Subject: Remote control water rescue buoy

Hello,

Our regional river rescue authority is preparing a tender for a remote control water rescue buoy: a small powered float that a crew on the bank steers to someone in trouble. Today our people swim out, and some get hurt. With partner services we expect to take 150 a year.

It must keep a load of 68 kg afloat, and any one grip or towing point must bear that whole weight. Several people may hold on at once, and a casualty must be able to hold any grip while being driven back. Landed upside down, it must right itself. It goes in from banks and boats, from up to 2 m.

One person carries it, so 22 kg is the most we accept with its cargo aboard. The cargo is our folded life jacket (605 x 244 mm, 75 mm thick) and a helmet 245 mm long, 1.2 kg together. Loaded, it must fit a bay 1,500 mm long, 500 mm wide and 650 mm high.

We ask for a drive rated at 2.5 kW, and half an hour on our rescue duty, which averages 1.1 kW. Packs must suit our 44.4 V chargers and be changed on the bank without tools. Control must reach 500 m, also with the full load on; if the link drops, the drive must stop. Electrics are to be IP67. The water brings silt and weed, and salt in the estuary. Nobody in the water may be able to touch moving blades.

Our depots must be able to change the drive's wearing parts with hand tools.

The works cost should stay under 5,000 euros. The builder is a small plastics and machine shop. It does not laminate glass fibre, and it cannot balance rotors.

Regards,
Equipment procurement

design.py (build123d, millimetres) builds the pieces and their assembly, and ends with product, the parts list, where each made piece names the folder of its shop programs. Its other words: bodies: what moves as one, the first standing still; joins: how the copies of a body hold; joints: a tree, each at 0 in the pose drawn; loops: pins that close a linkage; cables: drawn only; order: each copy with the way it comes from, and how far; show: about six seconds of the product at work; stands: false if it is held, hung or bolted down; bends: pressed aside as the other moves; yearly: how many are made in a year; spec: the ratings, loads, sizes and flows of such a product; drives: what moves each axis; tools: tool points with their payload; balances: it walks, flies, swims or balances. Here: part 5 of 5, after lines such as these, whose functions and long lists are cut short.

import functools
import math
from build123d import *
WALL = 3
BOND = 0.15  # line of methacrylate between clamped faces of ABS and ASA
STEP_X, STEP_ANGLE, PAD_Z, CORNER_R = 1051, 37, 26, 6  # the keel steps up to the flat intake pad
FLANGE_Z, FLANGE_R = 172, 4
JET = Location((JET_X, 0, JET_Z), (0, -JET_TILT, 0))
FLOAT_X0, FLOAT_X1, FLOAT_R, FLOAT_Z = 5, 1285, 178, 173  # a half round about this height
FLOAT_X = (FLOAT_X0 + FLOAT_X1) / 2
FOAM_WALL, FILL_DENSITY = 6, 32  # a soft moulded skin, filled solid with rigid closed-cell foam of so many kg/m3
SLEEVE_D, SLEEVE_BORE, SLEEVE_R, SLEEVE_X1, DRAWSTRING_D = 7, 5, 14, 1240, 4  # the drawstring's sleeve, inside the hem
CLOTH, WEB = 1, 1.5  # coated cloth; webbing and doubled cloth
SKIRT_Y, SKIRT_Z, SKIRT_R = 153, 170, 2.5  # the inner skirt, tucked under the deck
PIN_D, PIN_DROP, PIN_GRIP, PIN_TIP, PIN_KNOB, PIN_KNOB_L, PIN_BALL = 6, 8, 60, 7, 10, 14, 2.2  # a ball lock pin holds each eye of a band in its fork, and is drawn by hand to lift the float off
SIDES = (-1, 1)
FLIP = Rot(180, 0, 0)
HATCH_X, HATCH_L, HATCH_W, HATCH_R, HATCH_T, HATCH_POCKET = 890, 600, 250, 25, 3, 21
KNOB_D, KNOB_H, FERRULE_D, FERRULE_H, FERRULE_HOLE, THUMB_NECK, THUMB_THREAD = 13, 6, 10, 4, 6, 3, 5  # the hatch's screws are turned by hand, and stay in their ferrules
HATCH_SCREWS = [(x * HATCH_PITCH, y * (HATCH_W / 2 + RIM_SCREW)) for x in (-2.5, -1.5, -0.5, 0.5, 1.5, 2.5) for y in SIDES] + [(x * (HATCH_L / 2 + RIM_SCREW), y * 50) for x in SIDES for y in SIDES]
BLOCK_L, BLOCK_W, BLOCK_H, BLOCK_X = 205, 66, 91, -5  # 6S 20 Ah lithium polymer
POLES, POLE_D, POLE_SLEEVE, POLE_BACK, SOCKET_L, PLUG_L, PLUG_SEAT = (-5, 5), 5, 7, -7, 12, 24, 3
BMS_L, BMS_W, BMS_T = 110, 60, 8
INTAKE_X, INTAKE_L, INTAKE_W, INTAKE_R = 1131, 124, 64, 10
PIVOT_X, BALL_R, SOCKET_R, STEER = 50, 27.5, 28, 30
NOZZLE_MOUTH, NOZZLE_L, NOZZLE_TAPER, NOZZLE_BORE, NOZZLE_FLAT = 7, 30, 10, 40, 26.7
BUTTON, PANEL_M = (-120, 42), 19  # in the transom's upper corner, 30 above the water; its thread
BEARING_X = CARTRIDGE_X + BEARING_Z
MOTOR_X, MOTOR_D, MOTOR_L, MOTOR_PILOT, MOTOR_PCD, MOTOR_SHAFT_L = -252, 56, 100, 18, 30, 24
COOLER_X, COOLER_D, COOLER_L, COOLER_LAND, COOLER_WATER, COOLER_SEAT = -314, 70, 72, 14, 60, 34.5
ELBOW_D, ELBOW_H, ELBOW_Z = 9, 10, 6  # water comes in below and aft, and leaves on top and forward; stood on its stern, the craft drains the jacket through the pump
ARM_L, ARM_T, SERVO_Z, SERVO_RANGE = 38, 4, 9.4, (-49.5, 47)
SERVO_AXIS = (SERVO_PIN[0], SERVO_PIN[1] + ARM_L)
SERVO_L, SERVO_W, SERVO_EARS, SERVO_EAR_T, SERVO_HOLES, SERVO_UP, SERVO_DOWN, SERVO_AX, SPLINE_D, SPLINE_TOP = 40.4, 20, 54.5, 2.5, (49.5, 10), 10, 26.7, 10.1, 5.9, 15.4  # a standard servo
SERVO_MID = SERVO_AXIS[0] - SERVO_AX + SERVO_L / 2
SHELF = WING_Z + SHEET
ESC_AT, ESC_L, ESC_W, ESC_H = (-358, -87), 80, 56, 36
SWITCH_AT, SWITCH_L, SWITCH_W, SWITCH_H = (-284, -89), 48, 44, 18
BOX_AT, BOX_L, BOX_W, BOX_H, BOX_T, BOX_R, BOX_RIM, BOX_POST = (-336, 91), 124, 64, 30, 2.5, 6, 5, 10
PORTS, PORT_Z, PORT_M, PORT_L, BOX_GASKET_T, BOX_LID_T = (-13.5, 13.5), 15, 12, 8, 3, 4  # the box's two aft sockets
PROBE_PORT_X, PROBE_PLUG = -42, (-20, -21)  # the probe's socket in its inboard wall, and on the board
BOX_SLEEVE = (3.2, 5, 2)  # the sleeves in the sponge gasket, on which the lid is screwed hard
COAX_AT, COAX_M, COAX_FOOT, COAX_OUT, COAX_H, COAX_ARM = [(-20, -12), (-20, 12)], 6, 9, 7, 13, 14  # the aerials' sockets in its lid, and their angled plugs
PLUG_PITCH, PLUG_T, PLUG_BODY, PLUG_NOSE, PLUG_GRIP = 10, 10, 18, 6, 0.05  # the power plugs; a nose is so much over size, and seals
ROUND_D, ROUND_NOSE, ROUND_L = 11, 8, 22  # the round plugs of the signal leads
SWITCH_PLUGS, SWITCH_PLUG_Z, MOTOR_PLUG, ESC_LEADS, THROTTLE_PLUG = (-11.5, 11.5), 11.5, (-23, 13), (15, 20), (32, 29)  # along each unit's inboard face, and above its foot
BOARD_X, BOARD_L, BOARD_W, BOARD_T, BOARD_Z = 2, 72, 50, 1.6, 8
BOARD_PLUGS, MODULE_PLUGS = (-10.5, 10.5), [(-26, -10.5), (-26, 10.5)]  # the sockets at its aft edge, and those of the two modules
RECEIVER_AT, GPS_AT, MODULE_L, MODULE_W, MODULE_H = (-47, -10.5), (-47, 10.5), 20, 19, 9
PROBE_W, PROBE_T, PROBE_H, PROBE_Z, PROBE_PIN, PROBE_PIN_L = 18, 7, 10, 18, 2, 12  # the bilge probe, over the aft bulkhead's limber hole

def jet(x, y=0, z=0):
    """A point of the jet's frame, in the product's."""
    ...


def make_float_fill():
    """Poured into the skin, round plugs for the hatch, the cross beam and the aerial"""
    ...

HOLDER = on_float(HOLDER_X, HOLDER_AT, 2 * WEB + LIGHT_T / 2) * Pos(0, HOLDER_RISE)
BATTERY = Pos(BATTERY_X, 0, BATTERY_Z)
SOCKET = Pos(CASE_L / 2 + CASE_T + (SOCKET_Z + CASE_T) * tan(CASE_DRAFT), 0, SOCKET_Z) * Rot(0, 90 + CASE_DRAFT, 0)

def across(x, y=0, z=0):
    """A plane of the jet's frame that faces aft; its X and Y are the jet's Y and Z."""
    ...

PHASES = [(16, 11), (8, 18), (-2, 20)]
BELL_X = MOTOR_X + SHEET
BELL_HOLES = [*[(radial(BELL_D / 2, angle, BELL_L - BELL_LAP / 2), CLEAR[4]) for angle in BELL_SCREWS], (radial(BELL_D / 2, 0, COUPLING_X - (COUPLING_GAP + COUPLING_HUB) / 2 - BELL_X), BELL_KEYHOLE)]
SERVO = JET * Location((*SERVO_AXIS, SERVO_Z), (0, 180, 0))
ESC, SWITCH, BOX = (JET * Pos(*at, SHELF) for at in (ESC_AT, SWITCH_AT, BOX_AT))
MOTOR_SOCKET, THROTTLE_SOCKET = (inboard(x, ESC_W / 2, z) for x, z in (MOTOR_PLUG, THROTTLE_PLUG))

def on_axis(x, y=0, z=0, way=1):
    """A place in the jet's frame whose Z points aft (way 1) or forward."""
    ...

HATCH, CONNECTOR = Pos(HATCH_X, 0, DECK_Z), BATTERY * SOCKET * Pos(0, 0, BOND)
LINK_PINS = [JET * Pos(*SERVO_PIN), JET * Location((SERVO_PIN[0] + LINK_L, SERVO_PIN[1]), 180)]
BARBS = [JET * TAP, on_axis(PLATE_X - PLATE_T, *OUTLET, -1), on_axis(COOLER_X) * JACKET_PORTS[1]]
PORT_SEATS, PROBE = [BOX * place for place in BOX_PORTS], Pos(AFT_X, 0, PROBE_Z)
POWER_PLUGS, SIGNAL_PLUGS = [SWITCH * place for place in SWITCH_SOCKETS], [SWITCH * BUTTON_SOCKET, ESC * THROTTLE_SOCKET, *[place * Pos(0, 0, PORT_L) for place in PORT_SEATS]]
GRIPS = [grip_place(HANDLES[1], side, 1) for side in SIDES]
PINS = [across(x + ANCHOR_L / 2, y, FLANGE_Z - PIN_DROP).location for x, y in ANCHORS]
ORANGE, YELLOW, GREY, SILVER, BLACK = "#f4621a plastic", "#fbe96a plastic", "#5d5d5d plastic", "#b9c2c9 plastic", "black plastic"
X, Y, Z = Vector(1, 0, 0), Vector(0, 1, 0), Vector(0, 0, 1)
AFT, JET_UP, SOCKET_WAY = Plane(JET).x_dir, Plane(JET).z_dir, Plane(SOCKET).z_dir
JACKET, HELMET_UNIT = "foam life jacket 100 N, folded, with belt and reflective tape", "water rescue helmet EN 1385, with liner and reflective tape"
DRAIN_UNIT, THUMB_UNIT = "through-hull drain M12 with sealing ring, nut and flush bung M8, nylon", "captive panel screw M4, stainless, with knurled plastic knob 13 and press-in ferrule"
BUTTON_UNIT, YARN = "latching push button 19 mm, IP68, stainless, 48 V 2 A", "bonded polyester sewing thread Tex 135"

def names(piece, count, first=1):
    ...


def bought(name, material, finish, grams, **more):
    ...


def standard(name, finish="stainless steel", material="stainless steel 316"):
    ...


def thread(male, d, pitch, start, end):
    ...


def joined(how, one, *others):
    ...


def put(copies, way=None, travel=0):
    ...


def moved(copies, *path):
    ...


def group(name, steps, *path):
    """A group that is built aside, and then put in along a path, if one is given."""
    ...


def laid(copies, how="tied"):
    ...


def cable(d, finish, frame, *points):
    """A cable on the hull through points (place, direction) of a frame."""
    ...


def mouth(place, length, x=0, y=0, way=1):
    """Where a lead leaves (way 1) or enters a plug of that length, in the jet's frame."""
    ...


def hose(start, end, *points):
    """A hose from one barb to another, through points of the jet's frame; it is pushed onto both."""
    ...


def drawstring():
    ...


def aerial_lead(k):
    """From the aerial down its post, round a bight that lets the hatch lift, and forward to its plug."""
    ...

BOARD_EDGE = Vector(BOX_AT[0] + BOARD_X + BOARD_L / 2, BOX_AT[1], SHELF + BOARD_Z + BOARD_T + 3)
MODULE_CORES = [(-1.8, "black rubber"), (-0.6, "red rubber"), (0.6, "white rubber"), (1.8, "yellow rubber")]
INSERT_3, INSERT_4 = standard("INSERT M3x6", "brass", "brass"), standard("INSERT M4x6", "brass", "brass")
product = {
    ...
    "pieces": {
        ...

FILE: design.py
        **{name: standard("ISO4762 M3x6") for name in ("Shelf screw", "Board screw", "Servo screw")},
        "Lid screw": standard("ISO4762 M3x10"),
        "Cartridge screw": standard("ISO4762 M3x25"),
        "Arm screw": standard("ISO4762 M3x12"),
        "Tiller screw": standard("ISO4762 M3x20"),
        "Leg screw": standard("ISO4762 M4x10"),
        "Motor screw": standard("ISO4762 M4x12"),
        "Wing screw": standard("ISO7380 M4x20"),
        "Servo washer": standard("ISO7089 M3"),
        "Band pin": bought("ball lock pin 6 x 60, button head 10, with lanyard, stainless, 16 kN double shear", "stainless steel", "stainless steel", 19),
        "Hatch screw": bought(THUMB_UNIT, "stainless steel 316", BLACK, 1.8, threads=[thread(True, 4, 0.7, (0, 0, -FERRULE_H - HATCH_T), (0, 0, -FERRULE_H - HATCH_T - THUMB_THREAD))]),
        "Hatch ferrule": bought(THUMB_UNIT, "aluminium", "aluminium", 0.8),
        "Wing washer": bought("penny washer 4.3 x 16 x 1.5, stainless", "stainless steel 316", "stainless steel", 2.2),
        "Wing shim": bought("laminated polyester shim washer 4.3 x 16, peeled to size", "PET", "white plastic", 0.6),
        "Wing mount": bought("rubber washer 6 x 16 x 2, EPDM", "rubber EPDM", "black rubber", 0.4),
        "Wing sleeve": bought("spacer sleeve 4.3 x 6 x 7, stainless", "stainless steel 316", "stainless steel", 0.8),
        "Lid sleeve": bought("spacer sleeve 3.2 x 5 x 2, brass", "brass", "brass", 0.2),
        "Housing screw": standard("ISO4762 M4x16"),
        "Cleat screw": standard("ISO4762 M4x20"),
        **{name: INSERT_3 for name in ("Grate insert", "Cartridge insert", "Nozzle insert", "Box insert")},
        **{name: INSERT_4 for name in ("Hatch insert", "Transom insert", "Leg insert", "Stringer insert")},
        "Barb insert": standard("INSERT M5x6", "brass", "brass"),
        "Piping": bought("piping cord 3 mm in coated cloth, cut to length", "fabric", ORANGE, 3, flexible=True),
        **{f"{seam} stitching": bought(f"{YARN}, orange, {grams} g", "fabric", "#d8500f plastic", grams, flexible=True) for seam, grams in (("End", 0.2), ("Dart", 0.01), ("Flap", 0.4), ("Hem", 0.04), ("Skirt", 0.06))},
        **{f"{seam} stitching": bought(f"{YARN}, yellow, {grams} g", "fabric", "#e6c93c plastic", grams, flexible=True) for seam, grams in (("Lap", 0.07), ("Strap", 0.01))},
        "Hem rivet": bought("tubular cap rivet 9 mm, nickel-plated", "brass", "nickel", 0.6),
        **{name: bought("braided floating rope 8 mm, cut to length", "fabric", "white plastic", 42, flexible=True) for name in ("Port rope", "Starboard rope")},
        "Eyelet": bought("nickel-plated sail eyelet 14 x 25, set on its washer", "brass", "nickel", 2.7),
        "Snap cap": bought("press stud cap and socket 18 mm, stainless", "stainless steel", "nickel", 2),
        "Snap stud": bought("press stud on a self-adhesive foot 25 mm, stainless", "stainless steel", "nickel", 3),
        "Float fill": bought(f"two-part polyurethane casting resin that rises to a rigid closed-cell buoyancy foam of {FILL_DENSITY} kg/m3", "resin", "white plastic", round(make_float_fill().volume * FILL_DENSITY / 1e6)),
        "Hem sleeve": bought("tubular webbing 11 mm, cut to length", "fabric", ORANGE, 22, flexible=True),
        "Strap fastener": bought("hook and loop tape 38 mm, cut to 85", "fabric", YELLOW, 2),
        "Flap fastener": bought("hook and loop tape 38 mm, cut to 30", "fabric", YELLOW, 0.7),
        "Holder tape": bought("reflective tape 11 mm, cut to length", "fabric", SILVER, 0.3),
        "Strobe light": bought("sealed rescue strobe with its own cells", "ABS", BLACK, 130),
        "Life jacket": bought(JACKET, "foam", ORANGE, 680, prop=True),
        **{name: bought(JACKET, "fabric", SILVER, 2, prop=True) for name in ("Jacket side tape", "Jacket fore tape", "Jacket aft tape")},
        **{name: bought(JACKET, "fabric", BLACK, grams, prop=True) for name, grams in (("Jacket tab", 2), ("Jacket toggle", 0.2), ("Jacket collar", 0.5))},
        "Jacket belt": bought(JACKET, "fabric", BLACK, 45, prop=True),
        "Helmet shell": bought(HELMET_UNIT, "ABS", ORANGE, 330, prop=True),
        "Helmet liner": bought(HELMET_UNIT, "foam", BLACK, 120, prop=True),
        **{name: bought(HELMET_UNIT, "fabric", SILVER, 3, prop=True) for name in ("Helmet band", "Helmet badge")},
        "Helmet rivet": bought(HELMET_UNIT, "stainless steel", "chrome", 1, prop=True),
    },
    "bodies": {
        "hull": ["Hull-1"],
        "rotor": ["Motor rotor-1", *names("Coupling hub", 2), "Coupling spider-1", *names("Set screw", 2), "Shaft-1", "Seal sleeve-1", "Circlip spacer-1", "Shaft circlip-1", *names("Bearing inner ring", 2), "Key-1", "Impeller-1", "Impeller nut-1"],
        "servo arm": ["Servo output-1", "Rod end ball-1", "Arm screw-1"],
        "push rod": ["Push rod-1", *names("Rod end", 2), *names("Jam nut", 2), "Bellows neck-1", "Bellows clip-1"],
        "nozzle": ["Nozzle-1", *names("Nozzle insert", 3), *names("Pivot screw", 2), "Rod end ball-2", "Tiller screw-1", "Link nut-1"],
    },
    "joins": [
        *joined("glue", "Transom gasket-1", "Hull-1", "Stern shoe-1"),
        *joined("glue", "Shoe bedding-1", "Hull-1", "Stern shoe-1"),
        *joined("glue", "Hull-1", "Deck-1", "Fore bulkhead-1", "Aft bulkhead-1", *names("Stringer foot", 2), *names("Battery cheek", 4), "Transom plate-1", *names("Snap stud", 4)),
        *joined("glue", "Foot bedding-1", "Hull-1", "Intake duct-1"),
        *joined("glue", "Barrel bedding-1", "Intake duct-1", "Transom plate-1", "Hull-1", "Stern shoe-1"),
        *[[stringer, other, "glue"] for stringer, foot in zip(names("Stringer", 2), names("Stringer foot", 2)) for other in (foot, "Fore bulkhead-1", "Aft bulkhead-1")],
        *[[doubler, other, "glue"] for doubler, stringer in zip(names("Horn doubler", 2), names("Stringer", 2)) for other in (stringer, "Fore bulkhead-1")],
        ["Rod guide-1", "Transom plate-1", "glue"],
        ["Bilge probe-1", "Aft bulkhead-1", "glue"],
        ["Battery vent-1", "Battery lid-1", "glue"],
        *joined("glue", "Deck-1", "Hatch rim-1", *names("Deck beam", 3, 6)),
        *joined("glue", "Hatch-1", *names("Deck beam", 5), "Post collar-1", "Aerial post-1"),
        ["Aerial post-1", "Post collar-1", "glue"],
        *joined("press", "Hatch-1", *names("Hatch ferrule", len(HATCH_SCREWS))),  # they hold by their knurls
        *joined("glue", "Deck-1", "Cross beam-1", "Aft bulkhead-1"),
        *joined("glue", "Lower fender-1", "Hull-1", "Upper fender-1"),
        *joined("glue", "Battery tray-1", *names("Stringer", 2)),
        *joined("glue", "Battery case-1", "Battery lid-1", *names("Cell block", 2), "Battery socket-1"),
        *joined("glue", "Protection board-1", *names("Cell block", 2)),
        # Plugs are pushed in and latched by hand
        *joined("press", "Battery socket-1", "Battery plug-1"),
        *joined("press", "Main switch-1", "Power plug-1", "Controller plug-1", "Button plug-1"),
        *joined("press", "Speed controller-1", "Motor plug-1", "Signal plug-1"),
        *[[plug, socket, "press"] for plug, socket in (("Signal plug-2", "Box socket-1"), ("Servo plug-1", "Servo socket-1"), ("Probe plug-1", "Probe socket-1"))],
        *joined("tie", "Battery case-1", *names("Battery strap", 2)),  # the battery's straps close by hook and loop
        *joined("tie", "Battery tray-1", *names("Battery strap", 2)),
        *joined("glue", "Hatch rim-1", *names("Hatch insert", len(HATCH_SCREWS))),  # bonded into the aluminium, so that the thumb screws turn in brass
        # All other inserts are melted in and hold by their knurls
        *joined("press", "Intake duct-1", *names("Grate insert", 4), *names("Cartridge insert", 4), *names("Leg insert", 2), "Barb insert-1"),
        *joined("press", "Transom plate-1", *names("Transom insert", 8), "Barb insert-2"),
        *joined("press", "Stringer-1", *names("Stringer insert", 2)),
        *joined("press", "Stringer-2", *names("Stringer insert", 2, 3)),
        *joined("press", "Nozzle-1", *names("Nozzle insert", 3)),
        *joined("press", "Radio box-1", *names("Box insert", 10)),
        *[[f"Band anchor-{k // 2 + 1}", stud, "press"] for k, stud in enumerate(names("Anchor stud", 8))],
        *joined("glue", "Radio box-1", "Receiver-1", "Satellite module-1"),
        *joined("press", "Rod guide-1", "Bellows-1"),
        ["Bellows tie-1", "Bellows-1", "clamp"],
        ["Bellows neck-1", "Push rod-1", "press"],
        ["Bellows clip-1", "Bellows neck-1", "clamp"],
        *joined("press", "Stator-1", "Journal bush-1"),  # bushes and seals are sold oversize for H7 seats, and drawn as fitted
        *joined("press", "Stator housing-1", *names("Pivot bush", 2)),
        *joined("press", "Cartridge-1", *names("Lip seal", 2), *names("Bearing outer ring", 2)),  # the outer rings are a push fit in H7, between circlips
        *joined("press", "Shaft-1", *names("Bearing inner ring", 2)),  # the seat is ground to k5, and drawn at its nominal size
        ["Seal sleeve-1", "Shaft-1", "glue"],
        *joined("rests", "Deck-1", "Float core-1"),  # the cover and its load bands hold it down
        *joined("glue", "Float core-1", "Float fill-1", "Mast socket-1"),
        *joined("glue", "Float fill-1", "Bow sole-1", "Float sole-1", "Stern sole-1"),
        *[[piping, panel, "sew"] for piping, panel in zip(names("Piping", 2), names("End panel", 2))],
        *joined("sew", "Hem sleeve-1", "End panel-1", "Port skirt-1", "Starboard skirt-1"),
        *joined("sew", "Spine band-1", *names("Load band", 2), *names("End panel", 2)),  # ring tabs and handle straps are stitched through the cover to the bands under it
        *[[f"Band pin-{k + 1}", f"Load band-{k % 2 + 1}", "tie"] for k in range(4)],
        *[[pin, anchor, "snap"] for pin, anchor in zip(names("Band pin", 4), names("Band anchor", 4))],
        *joined("sew", "Cover-1", *names("Piping", 2), *names("End stitching", 2), *names("Dart stitching", 4)),
        *[[f"{seam} stitching-{k + 1}", f"{side} {cloth}-1", "sew"] for seam, cloth in (("Flap", "flap"), ("Hem", "flap"), ("Skirt", "skirt")) for k, side in enumerate(("Port", "Starboard"))],
        *[[row, f"{strap} strap-1", "sew"] for k, strap in enumerate(("Aft lower", "Aft upper")) for row in names("Lap stitching", 2, 2 * k + 1)],
        *[[row, strap, "sew"] for row, strap in zip(names("Strap stitching", 2), ("Jacket strap-1", "Helmet strap-1"))],
        *joined("crimp", "Cover-1", *names("Hem rivet", 2)),
        *joined("sew", "Cover-1", *names("End panel", 2), "Spine band-1", "Port flap-1", "Starboard flap-1", "Port skirt-1", "Starboard skirt-1", "Name patch-1", *names("Load band", 2), "Aft lower strap-1", *names("Ring tab", 2), *names("Loop tab", 4), "Holder wrap-1"),
        ["Aft upper strap-1", "Aft lower strap-1", "sew"],
        *[[grip, core, "overmould"] for grip, core in zip(names("Grip", 2), names("Grip core", 2))],
        *[[core, f"Aft {layer} strap-1", "sew"] for core in names("Grip core", 2) for layer in ("lower", "upper")],
        *joined("sew", "Holder wrap-1", *names("Holder band", 2), "Holder tape-1", "Flap fastener-1"),
        *[[pile, strap, "sew"] for pile, strap in zip(names("Strap fastener", 2), ("Jacket strap-1", "Helmet strap-1"))],
        *joined("tie", "Strobe light-1", *names("Holder band", 2)),
        *joined("crimp", "Port flap-1", *names("Eyelet", 4)),
        *joined("crimp", "Starboard flap-1", *names("Eyelet", 4, 5)),
        *joined("crimp", "Port skirt-1", *names("Snap cap", 2)),
        *joined("crimp", "Starboard skirt-1", *names("Snap cap", 2, 3)),
        *joined("tie", "Port rope-1", "Eyelet-1", "Eyelet-4"),  # stopper knots behind the end eyelets
        *joined("tie", "Starboard rope-1", "Eyelet-5", "Eyelet-8"),
        *[[cap, stud, "snap"] for cap, stud in zip(names("Snap cap", 4), names("Snap stud", 4))],
        *[[ring, tab, "tie"] for ring, tab in zip(names("Tow ring", 2) + names("Strap loop", 4), names("Ring tab", 2) + names("Loop tab", 4))],  # each turns in a sewn eye of webbing
        *joined("tie", "Jacket strap-1", *names("Strap loop", 2)),
        *joined("tie", "Helmet strap-1", *names("Strap loop", 2, 3)),
        ["Jacket strap-1", "Jacket belt-1", "tie"],  # the strap bears on the jacket's buckle
    ],
    "joints": [
        {"name": "impeller", "type": "hinge", "on": "hull", "moves": "rotor", "at": list(jet(BEARING_X)), "axis": list(AFT)},
        {"name": "servo", "type": "hinge", "on": "hull", "moves": "servo arm", "at": list(SERVO.position), "axis": list(JET_UP), "range": SERVO_RANGE},
        {"name": "link", "type": "hinge", "on": "servo arm", "moves": "push rod", "at": list(LINK_PINS[0].position), "axis": list(JET_UP)},  # both rod ends are balls that work in one plane
        {"name": "nozzle", "type": "hinge", "on": "hull", "moves": "nozzle", "at": list(jet(PIVOT_X)), "axis": list(JET_UP), "range": [-STEER, STEER]},
    ],
    "loops": [{"between": ["push rod", "nozzle"], "at": list(LINK_PINS[1].position), "axis": list(JET_UP)}],
    "bends": [["Bellows-1", other] for other in ("Push rod-1", "Bellows neck-1", "Bellows clip-1")],
    "drives": [
        {"joint": "impeller", "by": ["Motor stator-1", "Motor rotor-1"], "rated": 1.6, "peak": 2.8, "speed": 90000},  # under way the pump takes the rated torque at 12600 rpm; the controller times faster bursts
        {"joint": "servo", "by": ["Servo case-1", "Servo output-1"], "rated": 1.1, "peak": 3.2, "speed": 460},
    ],
    "tools": [{"on": "Float core-1", "at": [FLOAT_X, 0, FLOAT_Z + FLOAT_R], "payload_kg": 68}],  # what it keeps afloat
    "balances": True,
    "stands": False,  # it floats and rights itself; ashore it is carried, or lies on its bilge
    # Rail 44.4 V: two 6S blocks in series, 20 Ah, through the protection board (120 A fuse, thermistor), plug and main switch; 57 A rated, 96 A flat out, in leads of 10 mm2
    #   Motor: speed controller, 150 A, by three phase leads and its thermistor's lead, all in one plug; it has no brake or encoder
    #   Stop button: opens the main switch, which cuts motor and radio together, by a two-core lead
    #   Charging: ashore, through the pack's own socket; the pack is changed for a full one without tools, and no live contact lies outside the hull
    # Rail 7.4 V, 4 A: step-down converter on the control board, fed and fused at 2 A from the controller's outlet
    #   Servo: 3.5 A at stall, by its three-core lead; the throttle signal goes back in the four-core lead that brings the supply
    # Rail 5 V, 0.2 A: regulator on the control board, for microcontroller, receiver and satellite module, each by its own lead; each has a coaxial lead to the aerial
    #   Bilge probe: by a two-core lead to the microcontroller, which sends its alarm ashore through the receiver
    # Cooling water: strainer in the stator, motor jacket from below, controller, outlet in the transom
    "cables": [
        # Inside the battery: sleeved flat braids, 8 wide and 3 thick, from each pole of each block to the board, which links the blocks, and on to the socket,
        *[cable(3, finish, BATTERY, ((BLOCK_X + end * 80, side * 20, BLOCK_H), Z * 0.6 - X * end), ((BLOCK_X + end * (BMS_L / 2 - 3), side * 20, BLOCK_H + 2), -Z * 0.6 - X * end)) for side in SIDES for end, finish in ((-1, "black rubber"), (1, "red rubber"))],
        *[cable(3, finish, BATTERY, ((BLOCK_X + BMS_L / 2 - 3, y, BLOCK_H + 2), X + Z * 0.3), ((90, y, BLOCK_H + 3), X), ((SOCKET * Pos(0, y, POLE_BACK + BOND)).position, X - Z * 0.7)) for y, finish in zip(POLES, ("red rubber", "black rubber"))],
        # and each block's balance lead
        *[cable(2, "white rubber", BATTERY, ((BLOCK_X, side * 52, BLOCK_H), Z * 0.6 - Y * side), ((BLOCK_X, side * (BMS_W / 2 - 3), BLOCK_H + 2), -Z * 0.6 - Y * side)) for side in SIDES],

        # Battery to switch, round the jacket's barb; switch to controller; controller to motor
        *[cable(6, finish, JET, mouth(CONNECTOR, PLUG_SEAT + PLUG_L, 0, y), ((-345, 19 + y, 46), X), ((-301, 19 + y, 44), X), ((SWITCH_AT[0] + SWITCH_PLUGS[1] + y, -9, 42), -Y), mouth(POWER_PLUGS[1], PLUG_BODY, y, way=-1)) for y, finish in zip(POLES, ("red rubber", "black rubber"))],
        *[cable(6, finish, JET, mouth(POWER_PLUGS[0], PLUG_BODY, x), ((-319, -25 + x, 43), -X), ((ESC_AT[0] + ESC_LEADS[0] - x, -47, SHELF + ESC_LEADS[1]), -Y), ((ESC_AT[0] + ESC_LEADS[0] - x, ESC_AT[1] + ESC_W / 2, SHELF + ESC_LEADS[1]), -Y)) for x, finish in zip(POLES, ("red rubber", "black rubber"))],
        *[cable(6, finish, JET, mouth(ESC * MOTOR_SOCKET, PLUG_BODY, (k - 1) * PLUG_PITCH), ((MOTOR_X - MOTOR_L, y, z), X)) for k, ((y, z), finish) in enumerate(zip(PHASES, ("blue rubber", "yellow rubber", "orange rubber")))],
        cable(2, "white rubber", JET, mouth(ESC * MOTOR_SOCKET, PLUG_BODY, -PLUG_PITCH / 2, 3.5), ((-380, -16, 10), -Z + Y * 0.3), ((MOTOR_X - MOTOR_L, -10, -12), X)),
        # Button, servo, throttle and bilge probe; inside the radio box, each panel socket's tail to the board
        cable(4, "black rubber", JET, ((-37, *BUTTON), -X), ((-140, -108, 28), -X + Y * 0.2), mouth(SIGNAL_PLUGS[0], ROUND_L, way=-1)),
        cable(4, "black rubber", JET, ((SERVO_MID - SERVO_L / 2, SERVO_AXIS[1], SERVO_Z + 22), -X), mouth(SIGNAL_PLUGS[3], ROUND_L, way=-1)),
        cable(5, "grey rubber", JET, mouth(SIGNAL_PLUGS[1], ROUND_L), ((-314, 0, 55), Y), ((-292, 38, 55), X), ((-235, 34, 48), X), ((-214, 54, 42), Y), mouth(SIGNAL_PLUGS[2], ROUND_L, way=-1)),
        *[cable(4, "grey rubber", JET, mouth(place, -7, way=-1), (BOARD_EDGE + Y * y, -X)) for place, y in zip(PORT_SEATS, BOARD_PLUGS)],
        cable(3, "white rubber", JET, mouth(PROBE * across(-PROBE_T, PROBE_W / 4, PROBE_H / 2).location * FLIP, 0), ((-345, 12, -46), -X + Z * 0.4), ((-385, 22, -12), Z - X * 0.4), ((-390, 10, 24), Z - Y * 0.2), mouth(SIGNAL_PLUGS[4], ROUND_L, way=-1)),
        cable(2, "white rubber", BOX, ((PROBE_PORT_X, 7 - BOX_W / 2, PORT_Z), Y), ((PROBE_PORT_X + 11, PROBE_PLUG[1] + 6, 21), X), ((BOARD_X + PROBE_PLUG[0], PROBE_PLUG[1], BOARD_Z + BOARD_T), -Z)),
        *[cable(1, finish, BOX, ((x + MODULE_L / 2 - 1.2, y + core, BOX_T + MODULE_H - 4), Z), ((x + 16, y + core, 22), X), ((BOARD_X + u, v + core, BOARD_Z + BOARD_T), -Z)) for (x, y), (u, v) in zip((RECEIVER_AT, GPS_AT), MODULE_PLUGS) for core, finish in MODULE_CORES],
        *[cable(1.2, "grey rubber", BOX, ((u, v, BOX_H + BOX_SLEEVE[2] + BOX_LID_T - COAX_FOOT + 1), -X), ((-44, v, 25), -X - Z * 0.4), ((x - MODULE_L / 2 + 1.2, y, BOX_T + MODULE_H - 4), -Z)) for (x, y), (u, v) in zip((RECEIVER_AT, GPS_AT), COAX_AT)],
        *[aerial_lead(k) for k in (0, 1)],
        hose(0, 3, ((-95, -74, -6), -X - Z * 0.2), ((-165, -52, -18), -X + Y * 0.5 - Z * 0.2), ((-210, -25, -31), -X + Y * 0.7 - Z * 0.3), ((-258, 0, -COOLER_SEAT - ELBOW_Z), -X)),
        hose(2, 5, ((-312, -15, 78), X - Y * 0.7), ((-281, -49, 67), -Y - Z * 0.3)),
        hose(4, 1, ((-230, -101, 55), X), ((-120, -80, 28), X + Y * 0.25 - Z * 0.3)),
        # The drawstring runs through the hem's sleeve from cleat to cleat, and gathers it under the deck's edge
        cable(DRAWSTRING_D, "white rubber", Location(), *drawstring()),
        # Each band pin's lanyard is sewn to the skirt
        *[cable(1, "black rubber", place, ((0, PIN_KNOB / 2 - 1, PIN_KNOB_L), Z), ((0, SKIRT_Z - CLOTH / 2 - FLANGE_Z + PIN_DROP, PIN_GRIP), Z + Y * 0.5)) for place in PINS],
    ],
    "order": [
        put(["Hull-1"]),
        put(["Transom gasket-1"], X, 30),
        *laid(["Shoe bedding-1"], "poured"),
        put(["Stern shoe-1"], X, 260),
        *laid(["Foot bedding-1"], "poured"),
        *group("plate", [put(["Transom plate-1"]), put(names("Transom insert", 8), AFT, 30), put(["Barb insert-2", "Rod guide-1"], -AFT, 20)]),
        *group("duct", [
            put(["Intake duct-1"]),
            put(names("Grate insert", 4), -Z, 20),
            put(names("Cartridge insert", 4), -AFT, 20),
            put(names("Leg insert", 2), JET_UP, 20),
            put(["Barb insert-1"], Plane(BARBS[0]).z_dir, 10),
            put(["@plate"], AFT, 30),
        ], -X * 7, Vector(-18, 0, 10), Z * 200),
        put(["Grate-1"], -Z, 20),
        put(names("Grate screw", 4), -Z, 30),
        *laid(["Barrel bedding-1"], "poured"),
        *group("frames", [put(["Aft bulkhead-1"]), put(["Bilge probe-1"], -X, 20), put(names("Stringer", 2), -X, 90), put(["Fore bulkhead-1"], Z, 100), put(names("Horn doubler", 2), Z, 100), put(["Battery tray-1"], Z, 120), put(names("Stringer insert", 4), JET_UP, 20), put(names("Stringer foot", 2), -Z, 20)], Z * 200),
        put(names("Battery cheek", 4), Z, 200),
        *group("shaft", [put(["Shaft-1"]), put(["Seal sleeve-1"], -AFT, 70)]),
        *group("shaft line", [
            put(["Cartridge-1"]),
            put(["Bore circlip-2"], AFT, 30),
            put(["Bearing outer ring-2", "Bearing inner ring-2"], -AFT, 30),
            put(["Bearing outer ring-1", "Bearing inner ring-1"], -AFT, 30),
            put(["Bore circlip-1"], -AFT, 20),
            put(["Lip seal-1"], AFT, 30),
            put(["Lip seal-2"], AFT, 30),
            put(["Cartridge O-ring-1"], AFT, 20),
            put(["@shaft"], AFT, 70),
            put(["Circlip spacer-1"], -AFT, 40),
            put(["Shaft circlip-1"], -AFT, 40),
            put(["Key-1"], Y, 10),
        ], -AFT * 185, Z * 200),
        moved(names("Cartridge screw", 4), -AFT * 50, -Y * 10, Z * 200),
        moved(["Coupling hub-2"], -AFT * 20, Z * 200),
        moved(["Set screw-2"], Y * 15, Z * 200),
        *group("liner", [put(["Wear ring-1"]), put(["Cushion O-ring-1"], -AFT, 10)], AFT * 80),
        put(["Impeller-1"], AFT, 80),
        put(["Impeller nut-1"], AFT, 50),
        *group("stator", [put(["Stator-1"]), put(["Journal bush-1"], -AFT, 30)], AFT * 60),
        *group("nozzle", [put(["Nozzle-1"]), put(["Nozzle insert-1", "Nozzle insert-3"], JET_UP, 40), put(["Nozzle insert-2"], -JET_UP, 20)]),
        *group("tail", [
            put(["Stator housing-1"]),
            put(["Housing O-ring-1", "Flange O-ring-1"], -AFT, 30),
            moved(["Pivot bush-1"], -JET_UP * 8, AFT * 30),
            moved(["Pivot bush-2"], JET_UP * 8, AFT * 30),
            put(["@nozzle"], AFT, 40),
            put(["Pivot screw-1"], JET_UP, 40),
            put(["Pivot screw-2"], -JET_UP, 40),
        ], AFT * 60),
        put(names("Housing screw", 4), AFT, 100),
        put(names("Wing shim", 4), JET_UP, 150),  # the motor is tried in first, and each shim is peeled to its gap
        put(names("Wing mount", 4), JET_UP, 150),
        *group("cooler", [put(["Motor jacket-1"]), put(["Jacket O-ring-1"], -AFT, 20), put(["Jacket O-ring-2"], AFT, 20), put(["Jacket barb-1"], JET_UP, 20), put(["Jacket elbow-1"], -JET_UP, 20)]),
        *group("motor", [
            put(["Motor stator-1", "Motor rotor-1"]),
            put(["@cooler"], -AFT, 100),
            put(["Jacket screw-1"], JET_UP, 30),
            put(["Motor bracket-1"], AFT, 200),
            put(["Bell housing-1"], AFT, 30),
            put(names("Motor screw", 4), AFT, 80),
            put(["Coupling hub-1"], AFT, 70),
            put(["Set screw-1"], Y, 130),
            put(["Coupling spider-1"], AFT, 60),
            *laid(["Hose clip-4"], "threaded"),  # the feed hose is crimped to the elbow on the bench: in the hull it lies under the motor
        ], -AFT * 16, JET_UP * 200),
        *laid(["Coupling guard-1"], "wound"),
        *[put([f"Bell screw-{k + 1}"], Plane(on_axis(BELL_X) * place).z_dir, 100) for k, (place, d) in enumerate(BELL_HOLES[:2])],
        put(names("Wing sleeve", 4), JET_UP, 150),
        put(names("Wing mount", 4, 5), JET_UP, 150),
        put(names("Wing washer", 4), JET_UP, 150),
        put(names("Wing screw", 4), JET_UP, 150),
        moved(["Bellows-1", "Bellows neck-1"], -AFT * 12, Z * 150),
        *laid(["Bellows tie-1"]),
        moved(["Bellows clip-1"], -AFT * 10, Z * 150),  # crimped once the rod is in
        *group("link", [put(["Push rod-1"]), put(["Jam nut-2"], AFT, 20), put(["Rod end-2", "Rod end ball-2"], AFT, 20)], AFT * 220),
        *group("servo", [put(["Servo bracket-1"]), put(["Servo case-1", "Servo output-1"], -JET_UP, 50), put(names("Servo washer", 4), -JET_UP, 40), put(names("Servo screw", 4), -JET_UP, 40)], JET_UP * 150),
        put(names("Leg screw", 2), JET_UP, 150),
        moved(["Jam nut-1"], -AFT * 55, Z * 150),
        moved(["Rod end-1", "Rod end ball-1"], -AFT * 55, Z * 150),
        put(["Arm screw-1", "Tiller screw-1"], JET_UP, 40),
        put(["Link nut-1"], -JET_UP, 40),
        put(["Button-1"], AFT, 60),
        moved(["Button nut-1"], -AFT * 45, Z * 150),
        put(["Drain body-1", "Drain plug-1"], AFT, 100),
        moved(["Drain nut-1"], -AFT * 20, -Y * 28, (Z - Y) * 30, Z * 200),
        moved(["Hose barb-1"], Plane(BARBS[0]).z_dir * 20, Z * 150),
        moved(["Hose barb-2"], -AFT * 25, Z * 150),
        put(names("Cleat", 2), AFT, 40),
        put(names("Cleat screw", 4), AFT, 50),
        put(["Speed controller-1", "Main switch-1"], JET_UP, 150),
        *group("lid", [put(["Radio lid-1"]), put(names("Aerial socket", 2), JET_UP, 20), put(names("Aerial nut", 2), -JET_UP, 20)]),
        *group("radio", [
            put(["Radio box-1"]),
            put(names("Box insert", 10), JET_UP, 40),
            put(["Box socket-1", "Servo socket-1"], AFT, 30),
            put(["Probe socket-1"], -Y, 30),
            moved(["Socket nut-3"], Y * 6, JET_UP * 40),
            moved(names("Socket nut", 2), -AFT * 6, JET_UP * 40),
            put(["Control board-1"], JET_UP, 40),
            put(names("Board screw", 4), JET_UP, 40),
            put(["Receiver-1", "Satellite module-1"], JET_UP, 40),
            put(["Radio gasket-1"], JET_UP, 20),
            put(names("Lid sleeve", 6), JET_UP, 20),
            put(["@lid"], JET_UP, 20),
            put(names("Lid screw", 6), JET_UP, 50),
        ], JET_UP * 150),
        put(names("Shelf screw", 8), JET_UP, 150),
        moved(["Power plug-1", "Controller plug-1", "Motor plug-1", "Signal plug-1"], Y * 8, JET_UP * 150),
        moved(["Button plug-1", "Signal plug-2", "Servo plug-1"], AFT * 8, JET_UP * 150),
        moved(["Probe plug-1"], -Y * 8, JET_UP * 150),
        *laid([*names("Hose clip", 3), *names("Hose clip", 2, 5)], "threaded"),  # they come on the hoses, and are crimped in place
        *group("deck", [put(["Deck-1"]), put(["Hatch rim-1"], Z, 20), put(names("Hatch insert", len(HATCH_SCREWS)), Z, 20), put(names("Deck beam", 3, 6), -Z, 20)], Z * 30),
        put(["Cross beam-1"], Z, 30),
        put(names("Cross washer", 2), -Z, 20),
        put(names("Cross bolt", 2), -Z, 30),
        put(names("Cross nut", 2), Z, 30),
        *[step for k in range(4) for step in group(f"anchor {k + 1}", [put([f"Band anchor-{k + 1}"]), put(names("Anchor stud", 2, 2 * k + 1), -Z, 30)], -Z * 30)],
        put(names("Ear washer", 4), Z, 30),
        put(names("Anchor nut", 8), Z, 30),
        put(["Lower fender-1"], -Z, 30),
        put(["Upper fender-1"], Z, 20),
        *group("battery", [put(["Battery case-1"]), put(["Battery socket-1", *names("Socket contact", 2)], SOCKET_WAY, 30), put(names("Cell block", 2), Z, 100), put(["Protection board-1"], Z, 30), put(["Battery lid-1"], Z, 20), put(["Battery vent-1"], Z, 20)], Z * 150),
        *laid(names("Battery strap", 2), "threaded"),
        moved(["Battery plug-1", *names("Plug contact", 2)], SOCKET_WAY * 12, Z * 100),
        put(names("Aerial plug", 2), JET_UP, 60),
        put(["Hatch gasket-1"], Z, 20),
        *group("hatch", [put(["Hatch-1"]), put(names("Deck beam", 5), -Z, 20), put(["Post collar-1", "Breather-1"], Z, 20), put(["Breather nut-1"], -Z, 20), put(["Aerial post-1"], Z, 20), put(["Aerial-1"], Z, 20)], Z * 40),
        *[put([f"Hatch ferrule-{k + 1}", f"Hatch screw-{k + 1}"], Z, 20) for k in range(len(HATCH_SCREWS))],
        put(names("Snap stud", 2), -Y, 50),
        put(names("Snap stud", 2, 3), Y, 50),
        *group("float", [put(["Float core-1"]), *laid(["Float fill-1"], "poured"), put(["Bow sole-1", "Float sole-1", "Stern sole-1"], -Z, 30)], Z * 170),
        *group("port flap", [put(["Port flap-1"]), *laid(["Hem stitching-1"], "threaded"), put(names("Eyelet", 4), -Y, 20), *laid(["Port rope-1"], "threaded")]),
        *group("starboard flap", [put(["Starboard flap-1"]), *laid(["Hem stitching-2"], "threaded"), put(names("Eyelet", 4, 5), Y, 20), *laid(["Starboard rope-1"], "threaded")]),
        *group("cover", [
            put(["Cover-1"]),
            put(["End panel-1"], -X, 60),
            put(["End panel-2"], X, 60),
            put(names("Load band", 2), -Z, 200),
            put(["Spine band-1"], -Z, 200),
            put(["Piping-1"], -X, 60),
            put(["Piping-2"], X, 60),
            put(["Name patch-1", "Aft lower strap-1"], Z, 200),
            put(["Aft upper strap-1"], Z, 200),
            *[put([f"{piece}-{k + 1}"], -Plane(place).y_dir, 50) for k, place in enumerate(GRIPS) for piece in ("Grip core", "Grip")],  # each pair comes as one moulding
            put(names("Tow ring", 2) + names("Strap loop", 4), Z, 200),
            *laid(names("Ring tab", 2) + names("Loop tab", 4), "threaded"),
            put(["Holder wrap-1"], -Y, 100),
            *laid(names("Holder band", 2), "threaded"),
            put(["Holder tape-1", "Flap fastener-1"], -Y, 60),
            put(["@port flap"], -Y, 60),
            put(["@starboard flap"], Y, 60),
            put(["Port skirt-1", "Starboard skirt-1"], -Z, 80),
            put(["Hem sleeve-1"], -Z, 80),
            *laid([row for seam, count in (("End", 2), ("Dart", 4), ("Flap", 2), ("Skirt", 2), ("Lap", 4)) for row in names(f"{seam} stitching", count)], "threaded"),
            put(["Hem rivet-1"], -Y, 20),
            put(["Hem rivet-2"], Y, 20),
        ], Z * 300),
        put(names("Band pin", 4), X, PIN_GRIP + PIN_TIP + 2),
        put(names("Snap cap", 2), -Y, 70),  # the caps are set before the skirts are sewn on, and only pressed shut here
        put(names("Snap cap", 2, 3), Y, 70),
        put(["Mast socket-1"], Z, 60),
        put(["Strobe light-1"], Plane(HOLDER).y_dir, 100),  # down through the bands, under the open flap
        put(["Life jacket-1", "Jacket side tape-1", "Jacket fore tape-1", "Jacket aft tape-1", "Jacket tab-1", "Jacket toggle-1", "Jacket collar-1", "Jacket belt-1"], Z, 150),
        put(["Helmet shell-1", "Helmet liner-1", "Helmet band-1", "Helmet badge-1", *names("Helmet rivet", 4)], Z, 100),
        *laid(["Jacket strap-1", "Helmet strap-1", *names("Strap stitching", 2)], "threaded"),
        put(names("Strap fastener", 2), X, 60),  # sewn to the straps before they are threaded
    ],
    "show": [
        {"move": {"impeller": 720}, "seconds": 1.2},
        {"move": {"impeller": 1800, "servo": SERVO_RANGE[1]}, "seconds": 1.3, "steady": True},
        {"move": {"impeller": 3600, "servo": SERVO_RANGE[0]}, "seconds": 2.2, "steady": True},
        {"move": {"impeller": 4680, "servo": 0}, "seconds": 1.3, "steady": True},
    ],
    "spec": {
        "size": [1350, None, 547],
        "grams": 20300,
        "volts": 44.4,
        "watts": 2500,
        "ip": 67,
        "run_hours": 0.5,
        # A casualty's whole weight on one grip or tow ring: across the deck, and up round its edge, fore and aft
        "loads": [{"on": anchor, "newtons": 670, "way": list(way)} for anchor, way in (("Band anchor-1", -Y), ("Band anchor-1", Z), ("Band anchor-2", Z))],
        "flows": [{"of": "water", "bar": 2, "in": [INTAKE_X, 0, PAD_Z + WALL], "out": list(jet(PIVOT_X + NOZZLE_L - 3)), "bore": 12}],
    },
}
